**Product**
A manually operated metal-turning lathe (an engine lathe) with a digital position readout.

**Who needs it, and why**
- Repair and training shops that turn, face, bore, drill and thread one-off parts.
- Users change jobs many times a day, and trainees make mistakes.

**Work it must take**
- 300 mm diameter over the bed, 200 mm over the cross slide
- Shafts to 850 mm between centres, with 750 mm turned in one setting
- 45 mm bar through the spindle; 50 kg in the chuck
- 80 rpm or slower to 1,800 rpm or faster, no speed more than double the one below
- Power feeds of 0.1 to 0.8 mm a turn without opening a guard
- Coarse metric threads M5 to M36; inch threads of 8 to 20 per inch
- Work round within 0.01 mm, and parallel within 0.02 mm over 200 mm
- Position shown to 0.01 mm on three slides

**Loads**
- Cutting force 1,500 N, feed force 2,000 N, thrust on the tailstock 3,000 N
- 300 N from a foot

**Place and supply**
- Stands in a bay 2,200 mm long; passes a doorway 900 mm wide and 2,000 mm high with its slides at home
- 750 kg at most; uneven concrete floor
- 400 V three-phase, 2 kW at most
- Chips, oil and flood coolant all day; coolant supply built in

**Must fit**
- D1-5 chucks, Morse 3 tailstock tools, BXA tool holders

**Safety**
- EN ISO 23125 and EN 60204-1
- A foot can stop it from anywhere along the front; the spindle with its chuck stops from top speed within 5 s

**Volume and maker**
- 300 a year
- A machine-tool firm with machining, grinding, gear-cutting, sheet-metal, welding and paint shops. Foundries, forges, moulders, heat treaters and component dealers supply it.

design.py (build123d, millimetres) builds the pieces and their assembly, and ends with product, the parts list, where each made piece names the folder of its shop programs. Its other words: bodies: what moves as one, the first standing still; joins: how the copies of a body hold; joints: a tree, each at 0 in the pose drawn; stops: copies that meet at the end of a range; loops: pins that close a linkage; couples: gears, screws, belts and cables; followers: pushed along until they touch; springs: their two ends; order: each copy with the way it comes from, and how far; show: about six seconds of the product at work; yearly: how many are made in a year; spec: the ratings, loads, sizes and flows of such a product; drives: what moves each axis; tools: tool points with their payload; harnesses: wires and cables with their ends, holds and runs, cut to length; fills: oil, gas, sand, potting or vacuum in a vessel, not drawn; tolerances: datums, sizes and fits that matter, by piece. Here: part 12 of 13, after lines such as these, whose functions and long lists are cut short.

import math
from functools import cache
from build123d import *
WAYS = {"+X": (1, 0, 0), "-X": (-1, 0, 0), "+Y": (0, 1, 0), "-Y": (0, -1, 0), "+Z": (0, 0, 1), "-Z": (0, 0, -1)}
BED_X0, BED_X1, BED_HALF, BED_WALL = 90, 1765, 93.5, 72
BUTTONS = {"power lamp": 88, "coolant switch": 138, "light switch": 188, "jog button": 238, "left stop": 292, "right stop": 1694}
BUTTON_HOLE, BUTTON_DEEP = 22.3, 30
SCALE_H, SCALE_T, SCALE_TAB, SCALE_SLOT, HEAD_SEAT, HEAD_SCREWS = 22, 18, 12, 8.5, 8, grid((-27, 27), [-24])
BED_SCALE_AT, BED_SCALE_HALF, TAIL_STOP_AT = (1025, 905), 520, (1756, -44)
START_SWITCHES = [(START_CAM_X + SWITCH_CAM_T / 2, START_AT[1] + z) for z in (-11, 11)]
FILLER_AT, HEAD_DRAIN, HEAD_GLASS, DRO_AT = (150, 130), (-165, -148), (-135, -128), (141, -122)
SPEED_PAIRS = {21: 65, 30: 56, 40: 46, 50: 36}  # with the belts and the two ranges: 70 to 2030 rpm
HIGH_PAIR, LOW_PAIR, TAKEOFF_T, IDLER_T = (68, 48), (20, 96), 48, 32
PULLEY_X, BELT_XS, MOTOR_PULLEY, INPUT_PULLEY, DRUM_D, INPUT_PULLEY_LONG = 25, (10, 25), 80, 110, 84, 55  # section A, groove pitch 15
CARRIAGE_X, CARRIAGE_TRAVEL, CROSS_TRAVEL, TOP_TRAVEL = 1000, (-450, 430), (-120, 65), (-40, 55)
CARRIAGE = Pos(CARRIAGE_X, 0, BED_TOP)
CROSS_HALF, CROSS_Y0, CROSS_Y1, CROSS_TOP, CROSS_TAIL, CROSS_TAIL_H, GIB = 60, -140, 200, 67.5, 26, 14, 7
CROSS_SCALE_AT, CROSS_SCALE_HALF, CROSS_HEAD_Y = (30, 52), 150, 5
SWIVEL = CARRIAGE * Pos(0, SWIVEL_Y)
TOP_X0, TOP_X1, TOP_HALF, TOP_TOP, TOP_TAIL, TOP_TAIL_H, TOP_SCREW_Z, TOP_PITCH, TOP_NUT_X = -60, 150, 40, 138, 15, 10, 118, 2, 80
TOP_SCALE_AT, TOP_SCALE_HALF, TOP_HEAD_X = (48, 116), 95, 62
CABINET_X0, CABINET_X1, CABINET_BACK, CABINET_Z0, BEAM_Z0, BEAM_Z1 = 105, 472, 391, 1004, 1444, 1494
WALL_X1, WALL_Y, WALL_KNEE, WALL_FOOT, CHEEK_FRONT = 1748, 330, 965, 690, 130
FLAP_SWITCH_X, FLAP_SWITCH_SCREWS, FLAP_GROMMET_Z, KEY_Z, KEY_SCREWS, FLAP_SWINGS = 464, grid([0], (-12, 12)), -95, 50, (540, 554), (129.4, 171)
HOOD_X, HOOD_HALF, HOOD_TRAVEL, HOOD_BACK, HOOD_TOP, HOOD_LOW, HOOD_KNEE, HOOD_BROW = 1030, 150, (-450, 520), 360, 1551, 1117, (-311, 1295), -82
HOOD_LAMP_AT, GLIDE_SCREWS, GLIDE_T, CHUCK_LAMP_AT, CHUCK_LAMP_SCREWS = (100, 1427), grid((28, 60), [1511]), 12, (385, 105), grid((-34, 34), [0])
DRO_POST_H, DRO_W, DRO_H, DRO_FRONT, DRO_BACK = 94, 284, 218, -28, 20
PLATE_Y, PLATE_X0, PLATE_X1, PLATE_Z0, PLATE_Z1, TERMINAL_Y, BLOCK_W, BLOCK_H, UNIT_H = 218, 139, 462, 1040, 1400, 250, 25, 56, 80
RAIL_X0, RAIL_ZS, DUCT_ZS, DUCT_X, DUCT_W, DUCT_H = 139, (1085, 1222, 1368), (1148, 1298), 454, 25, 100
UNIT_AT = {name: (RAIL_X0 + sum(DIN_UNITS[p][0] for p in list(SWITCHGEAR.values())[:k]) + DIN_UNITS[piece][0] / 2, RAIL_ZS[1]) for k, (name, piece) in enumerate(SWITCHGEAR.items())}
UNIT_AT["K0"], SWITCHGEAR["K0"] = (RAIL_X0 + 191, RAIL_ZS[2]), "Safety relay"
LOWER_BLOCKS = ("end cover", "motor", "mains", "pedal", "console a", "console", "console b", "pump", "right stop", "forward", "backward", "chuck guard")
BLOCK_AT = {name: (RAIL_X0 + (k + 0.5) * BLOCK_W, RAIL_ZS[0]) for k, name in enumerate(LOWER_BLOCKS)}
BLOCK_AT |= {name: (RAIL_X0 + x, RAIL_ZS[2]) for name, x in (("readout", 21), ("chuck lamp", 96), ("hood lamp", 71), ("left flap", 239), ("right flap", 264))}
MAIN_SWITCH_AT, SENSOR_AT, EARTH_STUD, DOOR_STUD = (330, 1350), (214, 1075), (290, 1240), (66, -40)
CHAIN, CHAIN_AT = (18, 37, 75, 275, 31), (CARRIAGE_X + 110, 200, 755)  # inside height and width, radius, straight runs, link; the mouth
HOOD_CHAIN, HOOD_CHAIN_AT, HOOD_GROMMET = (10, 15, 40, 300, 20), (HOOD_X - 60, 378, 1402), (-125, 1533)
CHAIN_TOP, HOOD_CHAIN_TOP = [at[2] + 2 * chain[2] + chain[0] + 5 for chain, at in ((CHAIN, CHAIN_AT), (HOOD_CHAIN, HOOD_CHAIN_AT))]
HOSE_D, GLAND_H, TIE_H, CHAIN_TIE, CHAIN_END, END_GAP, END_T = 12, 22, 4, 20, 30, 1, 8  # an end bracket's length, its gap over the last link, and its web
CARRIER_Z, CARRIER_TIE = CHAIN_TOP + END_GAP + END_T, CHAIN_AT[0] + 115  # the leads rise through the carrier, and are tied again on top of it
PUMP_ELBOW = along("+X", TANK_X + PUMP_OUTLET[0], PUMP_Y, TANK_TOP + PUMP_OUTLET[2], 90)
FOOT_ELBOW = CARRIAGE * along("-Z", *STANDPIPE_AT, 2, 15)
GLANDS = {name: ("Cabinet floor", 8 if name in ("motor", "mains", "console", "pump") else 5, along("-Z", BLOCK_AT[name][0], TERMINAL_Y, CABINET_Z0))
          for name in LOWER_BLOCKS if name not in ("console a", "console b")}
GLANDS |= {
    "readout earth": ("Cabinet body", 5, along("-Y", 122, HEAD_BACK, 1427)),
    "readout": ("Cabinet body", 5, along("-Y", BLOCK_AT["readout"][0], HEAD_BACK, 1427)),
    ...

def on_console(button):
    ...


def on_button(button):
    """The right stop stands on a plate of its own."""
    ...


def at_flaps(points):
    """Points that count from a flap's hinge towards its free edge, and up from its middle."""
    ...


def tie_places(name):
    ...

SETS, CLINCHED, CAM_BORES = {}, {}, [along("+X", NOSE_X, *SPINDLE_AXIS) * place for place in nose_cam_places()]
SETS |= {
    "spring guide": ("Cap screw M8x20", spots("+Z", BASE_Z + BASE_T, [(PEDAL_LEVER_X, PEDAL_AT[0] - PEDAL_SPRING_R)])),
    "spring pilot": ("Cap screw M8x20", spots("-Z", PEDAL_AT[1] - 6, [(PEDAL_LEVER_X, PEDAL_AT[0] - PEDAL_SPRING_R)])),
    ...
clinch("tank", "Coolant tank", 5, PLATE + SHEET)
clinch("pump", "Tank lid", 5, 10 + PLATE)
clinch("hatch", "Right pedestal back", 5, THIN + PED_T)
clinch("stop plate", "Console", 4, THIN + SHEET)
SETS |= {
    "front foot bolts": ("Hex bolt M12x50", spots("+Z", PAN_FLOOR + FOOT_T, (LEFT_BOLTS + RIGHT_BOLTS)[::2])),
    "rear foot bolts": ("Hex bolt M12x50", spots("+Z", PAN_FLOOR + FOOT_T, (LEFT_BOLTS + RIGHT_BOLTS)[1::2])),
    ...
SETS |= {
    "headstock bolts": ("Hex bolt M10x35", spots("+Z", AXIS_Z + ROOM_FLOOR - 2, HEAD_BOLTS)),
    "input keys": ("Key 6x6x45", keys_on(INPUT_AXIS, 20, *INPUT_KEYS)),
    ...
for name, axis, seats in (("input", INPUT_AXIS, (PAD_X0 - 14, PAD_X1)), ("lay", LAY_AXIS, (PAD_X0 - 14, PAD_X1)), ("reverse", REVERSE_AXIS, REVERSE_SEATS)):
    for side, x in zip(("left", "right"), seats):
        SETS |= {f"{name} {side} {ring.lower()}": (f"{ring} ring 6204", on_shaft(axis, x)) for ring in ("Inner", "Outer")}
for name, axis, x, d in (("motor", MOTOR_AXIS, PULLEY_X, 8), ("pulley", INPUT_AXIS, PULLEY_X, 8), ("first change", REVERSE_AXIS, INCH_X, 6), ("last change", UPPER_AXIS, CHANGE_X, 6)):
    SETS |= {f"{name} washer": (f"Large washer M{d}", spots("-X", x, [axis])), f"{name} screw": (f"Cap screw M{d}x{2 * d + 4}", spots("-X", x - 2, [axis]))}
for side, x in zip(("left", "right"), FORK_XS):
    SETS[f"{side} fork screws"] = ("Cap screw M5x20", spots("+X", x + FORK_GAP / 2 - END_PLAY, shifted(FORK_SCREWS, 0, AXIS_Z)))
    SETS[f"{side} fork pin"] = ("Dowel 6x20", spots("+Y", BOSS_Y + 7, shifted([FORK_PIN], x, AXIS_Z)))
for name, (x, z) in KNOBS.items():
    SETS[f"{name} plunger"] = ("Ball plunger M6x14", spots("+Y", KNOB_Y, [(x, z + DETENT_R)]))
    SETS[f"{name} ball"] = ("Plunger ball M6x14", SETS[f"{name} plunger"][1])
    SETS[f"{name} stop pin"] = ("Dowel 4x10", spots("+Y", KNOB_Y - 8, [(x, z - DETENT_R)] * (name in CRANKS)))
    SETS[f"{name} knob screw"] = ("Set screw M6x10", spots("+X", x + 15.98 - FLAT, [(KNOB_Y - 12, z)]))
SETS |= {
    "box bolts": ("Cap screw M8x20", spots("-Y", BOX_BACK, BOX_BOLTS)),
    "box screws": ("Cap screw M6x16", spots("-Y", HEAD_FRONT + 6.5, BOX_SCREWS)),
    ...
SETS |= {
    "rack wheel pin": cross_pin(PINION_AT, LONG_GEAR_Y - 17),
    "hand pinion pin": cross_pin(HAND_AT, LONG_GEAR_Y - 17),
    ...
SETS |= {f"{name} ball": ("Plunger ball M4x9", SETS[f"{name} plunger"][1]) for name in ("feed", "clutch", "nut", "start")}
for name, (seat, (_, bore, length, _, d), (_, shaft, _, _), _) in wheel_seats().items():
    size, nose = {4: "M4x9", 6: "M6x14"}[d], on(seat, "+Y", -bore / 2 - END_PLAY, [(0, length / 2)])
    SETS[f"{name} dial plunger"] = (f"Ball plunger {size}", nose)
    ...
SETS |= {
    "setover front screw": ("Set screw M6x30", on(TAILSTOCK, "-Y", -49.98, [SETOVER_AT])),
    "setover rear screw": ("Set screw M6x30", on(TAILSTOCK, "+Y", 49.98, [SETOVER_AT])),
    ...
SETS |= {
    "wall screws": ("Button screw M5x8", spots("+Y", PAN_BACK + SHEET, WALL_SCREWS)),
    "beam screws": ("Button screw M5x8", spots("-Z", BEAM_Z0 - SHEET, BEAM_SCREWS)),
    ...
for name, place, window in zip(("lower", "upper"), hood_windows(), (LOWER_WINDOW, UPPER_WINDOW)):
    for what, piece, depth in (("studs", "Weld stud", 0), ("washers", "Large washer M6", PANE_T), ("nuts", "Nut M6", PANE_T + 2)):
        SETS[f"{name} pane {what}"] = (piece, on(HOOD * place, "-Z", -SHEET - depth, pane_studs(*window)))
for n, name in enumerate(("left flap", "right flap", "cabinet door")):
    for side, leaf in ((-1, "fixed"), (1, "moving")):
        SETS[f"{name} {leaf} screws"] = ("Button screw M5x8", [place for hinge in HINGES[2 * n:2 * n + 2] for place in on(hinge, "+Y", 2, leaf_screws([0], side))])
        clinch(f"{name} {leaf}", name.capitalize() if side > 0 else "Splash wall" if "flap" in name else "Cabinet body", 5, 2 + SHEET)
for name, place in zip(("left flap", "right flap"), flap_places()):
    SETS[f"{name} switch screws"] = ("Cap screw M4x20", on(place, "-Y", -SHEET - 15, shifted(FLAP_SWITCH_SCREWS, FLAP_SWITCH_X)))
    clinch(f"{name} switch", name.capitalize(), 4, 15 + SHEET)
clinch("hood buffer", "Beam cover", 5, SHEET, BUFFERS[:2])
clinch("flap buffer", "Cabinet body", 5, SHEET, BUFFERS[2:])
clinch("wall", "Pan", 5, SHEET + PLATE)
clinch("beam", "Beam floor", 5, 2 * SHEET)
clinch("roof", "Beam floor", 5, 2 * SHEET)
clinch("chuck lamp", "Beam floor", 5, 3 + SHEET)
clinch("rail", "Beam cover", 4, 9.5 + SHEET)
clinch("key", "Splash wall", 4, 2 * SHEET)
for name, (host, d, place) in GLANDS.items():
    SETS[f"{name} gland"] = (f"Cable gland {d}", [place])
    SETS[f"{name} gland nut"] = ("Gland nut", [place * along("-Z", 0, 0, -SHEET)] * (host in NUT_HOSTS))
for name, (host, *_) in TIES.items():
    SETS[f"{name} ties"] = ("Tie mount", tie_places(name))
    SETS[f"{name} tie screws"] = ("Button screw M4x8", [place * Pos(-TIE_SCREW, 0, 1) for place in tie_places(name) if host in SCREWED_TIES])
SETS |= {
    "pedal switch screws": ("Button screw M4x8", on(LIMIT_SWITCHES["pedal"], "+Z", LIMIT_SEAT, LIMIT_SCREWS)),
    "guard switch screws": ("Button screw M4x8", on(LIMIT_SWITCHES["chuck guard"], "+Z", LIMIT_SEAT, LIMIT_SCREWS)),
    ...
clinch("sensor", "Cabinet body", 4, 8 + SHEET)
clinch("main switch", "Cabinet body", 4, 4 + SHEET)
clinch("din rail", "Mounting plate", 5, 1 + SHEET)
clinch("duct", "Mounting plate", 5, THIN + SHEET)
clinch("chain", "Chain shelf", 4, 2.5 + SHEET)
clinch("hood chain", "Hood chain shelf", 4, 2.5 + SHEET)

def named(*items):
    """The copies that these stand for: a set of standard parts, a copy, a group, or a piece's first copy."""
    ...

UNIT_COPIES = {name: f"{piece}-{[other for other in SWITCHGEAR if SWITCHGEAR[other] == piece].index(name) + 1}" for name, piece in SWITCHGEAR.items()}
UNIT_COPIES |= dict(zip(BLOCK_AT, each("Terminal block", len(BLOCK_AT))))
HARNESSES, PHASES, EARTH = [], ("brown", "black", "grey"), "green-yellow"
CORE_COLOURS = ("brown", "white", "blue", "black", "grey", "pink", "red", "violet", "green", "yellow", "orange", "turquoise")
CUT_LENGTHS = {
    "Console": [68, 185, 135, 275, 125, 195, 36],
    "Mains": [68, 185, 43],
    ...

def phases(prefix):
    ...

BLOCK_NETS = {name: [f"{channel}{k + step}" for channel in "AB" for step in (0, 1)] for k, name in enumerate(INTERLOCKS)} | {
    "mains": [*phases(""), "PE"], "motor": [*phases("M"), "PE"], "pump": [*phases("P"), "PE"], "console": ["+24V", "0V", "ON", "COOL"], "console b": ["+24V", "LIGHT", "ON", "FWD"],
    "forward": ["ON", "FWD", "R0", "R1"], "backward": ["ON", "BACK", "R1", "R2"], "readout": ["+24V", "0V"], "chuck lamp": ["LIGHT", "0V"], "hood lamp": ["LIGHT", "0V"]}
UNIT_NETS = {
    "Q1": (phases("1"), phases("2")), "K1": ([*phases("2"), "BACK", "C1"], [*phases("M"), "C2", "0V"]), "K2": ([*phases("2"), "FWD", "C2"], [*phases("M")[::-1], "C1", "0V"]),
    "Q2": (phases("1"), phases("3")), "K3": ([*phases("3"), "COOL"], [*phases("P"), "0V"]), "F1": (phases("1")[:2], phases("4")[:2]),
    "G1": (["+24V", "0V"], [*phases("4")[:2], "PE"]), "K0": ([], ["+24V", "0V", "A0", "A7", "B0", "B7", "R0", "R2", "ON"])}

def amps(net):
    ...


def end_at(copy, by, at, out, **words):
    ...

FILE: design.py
def terminals(name, side):
    """The upper (1) or lower (-1) terminals of a block or unit."""
    (x, z), height = (BLOCK_AT[name], BLOCK_H) if name in BLOCK_AT else (UNIT_AT[name], UNIT_H)
    return end_at(UNIT_COPIES[name], "spring", (x, TERMINAL_Y, z + side * height / 2), (0, 0, side), row=WAYS["+X"], pitch=4.5)


def field_terminals(name):
    return terminals(name, -1 if name in LOWER_BLOCKS else 1)


def gland_end(name, copy):
    """A unit with screw terminals behind its gland."""
    place = GLANDS[name][2]
    return end_at(copy, "screw", (place * Pos(0, 0, GLAND_H)).position, place.z_axis.direction, drawn=named(f"{name} gland")[0], pitch=1)


def button_end(button, copy):
    return end_at(copy, "screw", (on_button(button) * Pos(0, 0, -BUTTON_DEEP)).position, -on_console(button).z_axis.direction, row=WAYS["+X"], pitch=4)


def ring_end(stud, out):
    place = SETS[stud][1][0]
    return end_at(stud, "ring M6", (place * Pos(0, 0, 1)).position, out, row=place.z_axis.direction)


def gland(name):
    place = GLANDS[name][2]
    return {"by": named(f"{name} gland")[0], "at": (place * Pos(0, 0, GLAND_H - 5)).position, "along": place.z_axis.direction}


def ties(name, d, *numbers):
    """Cable ties round a bundle of diameter d, on all mounts of a row or on some."""
    row = [{"tie": copy, "at": (place * Pos(0, 0, TIE_H + d / 2)).position, "along": place.x_axis.direction} for copy, place in zip(named(f"{name} ties"), tie_places(name))]
    return [row[n] for n in numbers] if numbers else row


def breakout(at, way):
    return {"at": at, "along": WAYS[way]}


def cable(kind, d, nets, start="cabinet", end="unit"):
    colours = (*PHASES, EARTH) if "PE" in nets else ("brown", "blue") if len(nets) == 2 else CORE_COLOURS
    return {"kind": f"{len(nets)}x{kind}", "d": d, "from": start, "to": end, "cores": [[net, str(n), str(n), colour, amps(net)] for n, (net, colour) in enumerate(zip(nets, colours), 1)]}


def harness(name, ends, *runs, **words):
    """A run lists ends, holds and points, and may close with words of its own; each free stretch takes the next of the cut lengths."""
    holds, lengths, laid = [], iter(CUT_LENGTHS.get(name, ())), []
    for run in runs:
        *items, more = run if isinstance(run[-1], dict) and "at" not in run[-1] else (*run, {})
        via = []
        for k, item in enumerate(items, 1):
            if isinstance(item, dict) and item not in holds:
                holds.append(item)
            via.append(f"h{holds.index(item) + 1}" if isinstance(item, dict) else item)
            if not isinstance(item, tuple) and k < len(items):
                via.append(0 if more.get("dressed") else next(lengths, 0))
        laid.append({"via": via, **more})
    HARNESSES.append({"name": name, "after": "Main switch-1", "ends": ends, "holds": {f"h{n}": hold for n, hold in enumerate(holds, 1)}, "runs": laid, **words})


def field_cable(name, kind, unit, *way):
    harness(name.capitalize(), {"cabinet": field_terminals(name), "unit": unit}, ["cabinet", *way, "unit"], cables=[cable(kind, GLANDS[name][1], BLOCK_NETS[name])])


def panel_harness():
    """Single wires in the ducts. Each net goes from terminal to terminal in the order in which they stand along the ducts."""
    low, high = DUCT_ZS
    rows = {name.replace(" ", "_"): (terminals(name, 1 if name in LOWER_BLOCKS else -1), nets) for name, nets in BLOCK_NETS.items()}
    rows |= {f"{name}_{word}": (terminals(name, side), nets) for name in UNIT_NETS for word, side, nets in zip(("upper", "lower"), (1, -1), UNIT_NETS[name]) if nets}
    slot = {name: (RAIL_X0 + (min((end["at"][0] - RAIL_X0) // BLOCK_W, 11) + 0.5) * BLOCK_W, low if end["at"][2] < RAIL_ZS[1] else high) for name, (end, _) in rows.items()}
    stations = sorted(set(slot.values()), key=lambda at: (at[1], at[0] if at[1] == low else -at[0]))
    node = lambda at: breakout((at[0], TERMINAL_Y, at[1]), "+X")
    runs = [[node(a), *[(DUCT_X, TERMINAL_Y, z) for z in DUCT_ZS if a[1] != b[1]], node(b), {"in": "Wiring duct-3" if a[1] != b[1] else f"Wiring duct-{DUCT_ZS.index(a[1]) + 1}", "dressed": True}]
            for a, b in zip(stations, stations[1:])]
    runs += [[node(at), name, {"dressed": True}] for name, at in slot.items()]
    (y, z), x = MAIN_SWITCH_AT, CABINET_X0 + 52
    for name, prefix, step, feed in (("switch_in", "", 12, "K2"), ("switch_out", "1", -12, "Q2")):
        slot[name], rows[name] = slot[f"{feed}_upper"], (end_at("Main switch", "screw", (x, y + step, z), "+X", row=WAYS["+Z"], pitch=10), phases(prefix))
        runs.append([node(slot[name]), (slot[name][0], 270, high + 8), (slot[name][0], 272, high + 26), (slot[name][0], y + step, z), name, {"dressed": True}])
    slot["earth"], rows["earth"] = slot["readout"], (ring_end("earth stud", "+Z"), ["PE"])
    runs.append([node(slot["earth"]), (RAIL_X0 - 14, TERMINAL_Y + 10, high), "earth", {"dressed": True}])
    pins, wires = {}, []
    for name in sorted(rows, key=lambda name: stations.index(slot[name])):
        for n, net in enumerate(rows[name][1], 1):
            pins.setdefault(net, []).append(f"{name}.{n}")
    for net, chain in pins.items():
        size = f"1.5 mm2 {EARTH}" if net == "PE" else f"{1.5 if amps(net) > 2 else 0.75} mm2 black 600 V" if net[-2:-1] == "L" else "0.5 mm2 blue"
        wires += [[net, a, b, size, amps(net)] for a, b in zip(chain, chain[1:])]
    harness("Panel", {name: end for name, (end, _) in rows.items()}, *runs, wires=wires)


def console_harness():
    copies = {"left stop": "Stop button body-1", "jog button": "Lit button-2", "light switch": "Selector switch-2", "coolant switch": "Selector switch-1", "power lamp": "Lit button-1"}
    nets = BLOCK_NETS["console a"] + BLOCK_NETS["console"] + BLOCK_NETS["console b"]
    cores = dict(zip(copies, (range(4), (10, 11), (8, 9), (6, 7), (4, 5))))
    ends = {name.replace(" ", "_"): button_end(name, copy) for name, copy in copies.items()}
    x, nodes = BLOCK_AT["console"][0], [breakout((BUTTONS[name] + (-25 if name == "left stop" else 15), -165, 632), "-X") for name in copies]
    harness("Console", {"cabinet": {**field_terminals("console"), "pitch": BLOCK_W / 4}, "strip": {"by": "strip", "at": (x, -120, 650), "along": WAYS["-Y"]}, **ends},
            ["cabinet", gland("console"), *ties("guard", 8, 2, 3), (x, 340, 630), gland("console inlet"), *ties("left top", 8), "strip"],
            ["strip", *nodes[:-1], "power_lamp", {"dressed": True}], *[[node, name, {"dressed": True}] for node, name in zip(nodes[:-1], ends)],
            cables=[cable("0.34 control cable", 8, nets, end="strip")],
            wires=[[nets[k], f"strip.{k + 1}", f"{end}.{n}", f"0.34 mm2 {CORE_COLOURS[k]}", amps(nets[k])] for name, end in zip(copies, ends) for n, k in enumerate(cores[name], 1)])


def flap_way(n, side):
    """From the hinge along the flap's back, and through its grommet to the switch."""
    (x, z), sense = at_flaps([(FLAP_SWITCH_X, FLAP_GROMMET_Z)])[n], 1 - 2 * n
    return [*ties(f"{side} hinge", 5), *ties(f"{side} flap", 5)[::-1], (x - 25 * sense, WALL_Y + 28, z), (x, WALL_Y + 8, z), (x, WALL_Y - 10, z), (x, WALL_Y - 28, z + 18)]


def carrier_tie(side, d):
    return {"tie": "Carriage chain end-1", "at": (CHAIN_AT[0] + CHAIN_TIE, CHAIN_AT[1] + 9 * side, CHAIN_TOP - d / 2), "along": WAYS["-X"]}


POWER, SIGNAL, LAMP = "1.5 power cable 600 V", "0.34 control cable", "0.5 flex cable"
panel_harness()
console_harness()
# The supply cable goes on to the building's fused outlet; here it ends outside its gland
field_cable("mains", POWER, {"by": "open", "at": (GLANDS["mains inlet"][2] * Pos(0, 0, 60)).position, "out": WAYS["-Y"]}, gland("mains"), gland("mains inlet"))
field_cable("motor", POWER, gland_end("motor box", "Motor housing"), gland("motor"))
field_cable("end cover", SIGNAL, end_at("Safety sensor", "lead", (CABINET_X0 - 6.5, SENSOR_AT[0], SENSOR_AT[1] - 18), "-Z"), gland("end cover"), (125, 232, 945))
field_cable("pedal", SIGNAL, gland_end("pedal switch", "Limit switch-1"), gland("pedal"), *ties("guard", 5, 0, 1), (BLOCK_AT["pedal"][0], 340, 630), gland("pedal inlet"),
            (120, 110, 612), *ties("pedal", 5))
field_cable("chuck guard", SIGNAL, gland_end("chuck guard switch", "Limit switch-2"), gland("chuck guard"), (425, 190, 915))
for n, (name, (x, z)) in enumerate(zip(("forward", "backward"), START_SWITCHES), 1):
    field_cable(name, SIGNAL, end_at(f"Start switch-{n}", "lead", (x, 34 - BED_WALL, z), "+Y"), gland(name), (BLOCK_AT[name][0], 220, z + 40), gland(f"{name} outlet"))
field_cable("left flap", SIGNAL, gland_end("left flap switch", "Door switch-1"), (382, 275, 1428), (415, 335, 1405), gland("left flap"), (545, 355, 1340), *flap_way(0, "left"))
field_cable("right flap", SIGNAL, gland_end("right flap switch", "Door switch-2"), (405, 275, 1428), gland("right flap"), *ties("wall", 5)[::-1], (1660, 348, 1330), *flap_way(1, "right"))
field_cable("readout", LAMP, end_at("Readout case", "M8 3", (BLOCK_AT["readout"][0], DRO_AT[1] + DRO_BACK, 1427), "+Y"), gland("readout"))
field_cable("chuck lamp", LAMP, end_at("Chuck lamp", "lead", (CHUCK_LAMP_AT[0] - 26, CHUCK_LAMP_AT[1], BEAM_Z0 - 12), "-X"), (245, 272, 1426), (268, 300, 1392), (272, 265, 1362),
            gland("chuck lamp"), (268, 120, 1400), *ties("beam", 5))
HOOD_TIE = {"tie": "Hood chain end-1", "at": (HOOD_CHAIN_AT[0] - CHAIN_TIE, HOOD_CHAIN_AT[1], HOOD_CHAIN_TOP - 2.5), "along": WAYS["+X"]}
harness("Hood lamp", {"cabinet": field_terminals("hood lamp"), "unit": end_at("Hood lamp", "lead", (HOOD_X - HOOD_HALF + 16, HOOD_LAMP_AT[0] - 18, HOOD_LAMP_AT[1]), "-Y")},
        ["cabinet", (212, 280, 1428), (290, 345, 1424), gland("hood lamp"), *ties("lamp wall", 5), *ties("hood shelf", 5)], [*ties("hood shelf", 5), HOOD_TIE, {"chain": True, "in": "Hood chain-1"}],
        [HOOD_TIE, (912, 398, 1508), *[(HOOD_X + HOOD_GROMMET[0], HOOD_BACK + y, HOOD_GROMMET[1]) for y in (15, -15)], *ties("hood", 5, 0, 1, 2), (HOOD_X - HOOD_HALF + 9, -95, 1480),
         *ties("hood", 5, 3), "unit"], cables=[cable(LAMP, 5, BLOCK_NETS["hood lamp"])])
FIRST_TIE, LAST_TIE = *ties("guard", 11.5, 4), *ties("pan", 11.5, -1)
harness("Right pedestal", {"pump": gland_end("pump box", "Coolant pump"), "stop": button_end("right stop", "Stop button body-2"), "pump_block": field_terminals("pump"),
                           "stop_block": field_terminals("right stop")},
        ["pump_block", gland("pump"), FIRST_TIE, *ties("guard", 11.5, 5), (380, 280, 660), *ties("pan", 11.5), (1565, 275, 630), gland("pump inlet"), (1630, 50, 560), "pump"],
        ["stop_block", gland("right stop"), FIRST_TIE], [LAST_TIE, (1625, 260, 650), gland("right stop inlet"), *ties("right top", 5), (1680, -165, 640), "stop"],
        cables=[cable(POWER, 8, BLOCK_NETS["pump"], "pump_block", "pump"), cable(SIGNAL, 5, BLOCK_NETS["right stop"], "stop_block", "stop")])
harness("Readout earth", {"stud": ring_end("earth stud", (0, -0.6, 0.8)), "case": end_at("Readout case", "spade 6.3", (122, DRO_AT[1] + DRO_BACK, 1427), "+Y")},
        ["stud", *ties("inside", 5), gland("readout earth"), "case"], wires=[["PE", "stud.1", "case.1", f"4 mm2 {EARTH}"]])
harness("Door earth", {"stud": ring_end("earth stud", "-Z"), "door": ring_end("door stud", "-Z")}, ["stud", (135, 335, 1110), "door"], wires=[["PE", "stud.1", "door.1", f"2.5 mm2 {EARTH} flex"]])
SCALE_LEADS = {"bed": ((CARRIAGE_X + 35, BED_WALL + SCALE_T / 2, BED_SCALE_AT[1] - 22), "+X"), "top": ((SWIVEL * Pos(TOP_HEAD_X + 35, -TOP_HALF - SCALE_T / 2, TOP_SCALE_AT[1] - 22)).position, "+X"),
               "cross": ((CARRIAGE * Pos(CROSS_HALF + SCALE_T / 2, CROSS_HEAD_Y + 35, CROSS_SCALE_AT[1] - 20)).position, "+Y")}
SCALE_FORK = breakout((CARRIER_TIE, CHAIN_AT[1] - 9, 1035), "+X")
harness("Scales", {**{name: end_at(head, "lead", *SCALE_LEADS[name]) for name, head in (("bed", "Bed scale head"), ("top", "Slide scale head-2"), ("cross", "Slide scale head-1"))},
                   **{f"{name}_plug": end_at("Readout case", "D-sub 9", (40 + 40 * k, DRO_AT[1] + DRO_BACK, 1390), "+Y", row=WAYS["+Z"], keyed="axis tag") for k, name in enumerate(SCALE_LEADS)}},
        ["top", (1170, -170, 1050), (1110, -185, 1015), *ties("saddle", 5, 0), *ties("saddle", 8.5, 1)],
        ["cross", *ties("saddle", 8.5, 1), (1100, 175, 1005), SCALE_FORK, (1275, 191, 1020), (1285, 191, 965), *ties("carrier", 10.5, 0)],
        ["bed", (1120, 112, 888), (1160, 152, 935), (1165, 182, 995), SCALE_FORK], [*ties("carrier", 10.5, 0), carrier_tie(-1, 10.5)],
        [carrier_tie(-1, 10.5), *ties("shelf", 10.5, 0), {"chain": True, "in": "Carriage chain-1"}],
        [*ties("shelf", 10.5, 0), (1220, 140, 800), *ties("bed", 10.5), (395, 100, 880), *ties("bed end", 10.5), (120, 160, 930), (98, 250, 950), *ties("cabinet", 10.5), (94, 275, 1320), *ties("cabinet top", 10.5)],
        *[[*ties("cabinet top", 10.5), (55 + 25 * k, 70, 1310), f"{name}_plug"] for k, name in enumerate(SCALE_LEADS)],
        cables=[cable("0.14 screened flex cable", 5, [f"{name} {net}" for net in ("5V", "GND", "A", "B", "R")], name, f"{name}_plug") for name in SCALE_LEADS])
harness("Coolant", {name: end_at(f"Hose elbow-{n}", "fitting", (place * Pos(26, 0, 17)).position, place.x_axis.direction)
                    for n, (name, place) in enumerate((("pump", PUMP_ELBOW), ("foot", FOOT_ELBOW)), 1)},
        ["pump", gland("coolant"), (1660, 180, 775), *ties("shelf", HOSE_D, 2, 1)], [*ties("shelf", HOSE_D, 1), carrier_tie(1, HOSE_D), {"chain": True, "in": "Carriage chain-1"}],
        [carrier_tie(1, HOSE_D), (1250, 214, 922), (1292, 178, 938), "foot"],
        cables=[{"kind": "PU hose 12x9", "d": HOSE_D, "from": "pump", "to": "foot"}])

def plain(value):
    """Numbers, lists and dictionaries only."""
    if isinstance(value, dict):
        return {key: plain(item) for key, item in value.items()}
    if isinstance(value, (list, tuple, Vector)):
        return [plain(item) for item in value]
    return round(value, 6) if isinstance(value, float) else value


SPINDLE_RATIO = INPUT_PULLEY / MOTOR_PULLEY * SPEED_PAIRS[21] / 21 * HIGH_PAIR[1] / HIGH_PAIR[0]  # in the gear as drawn
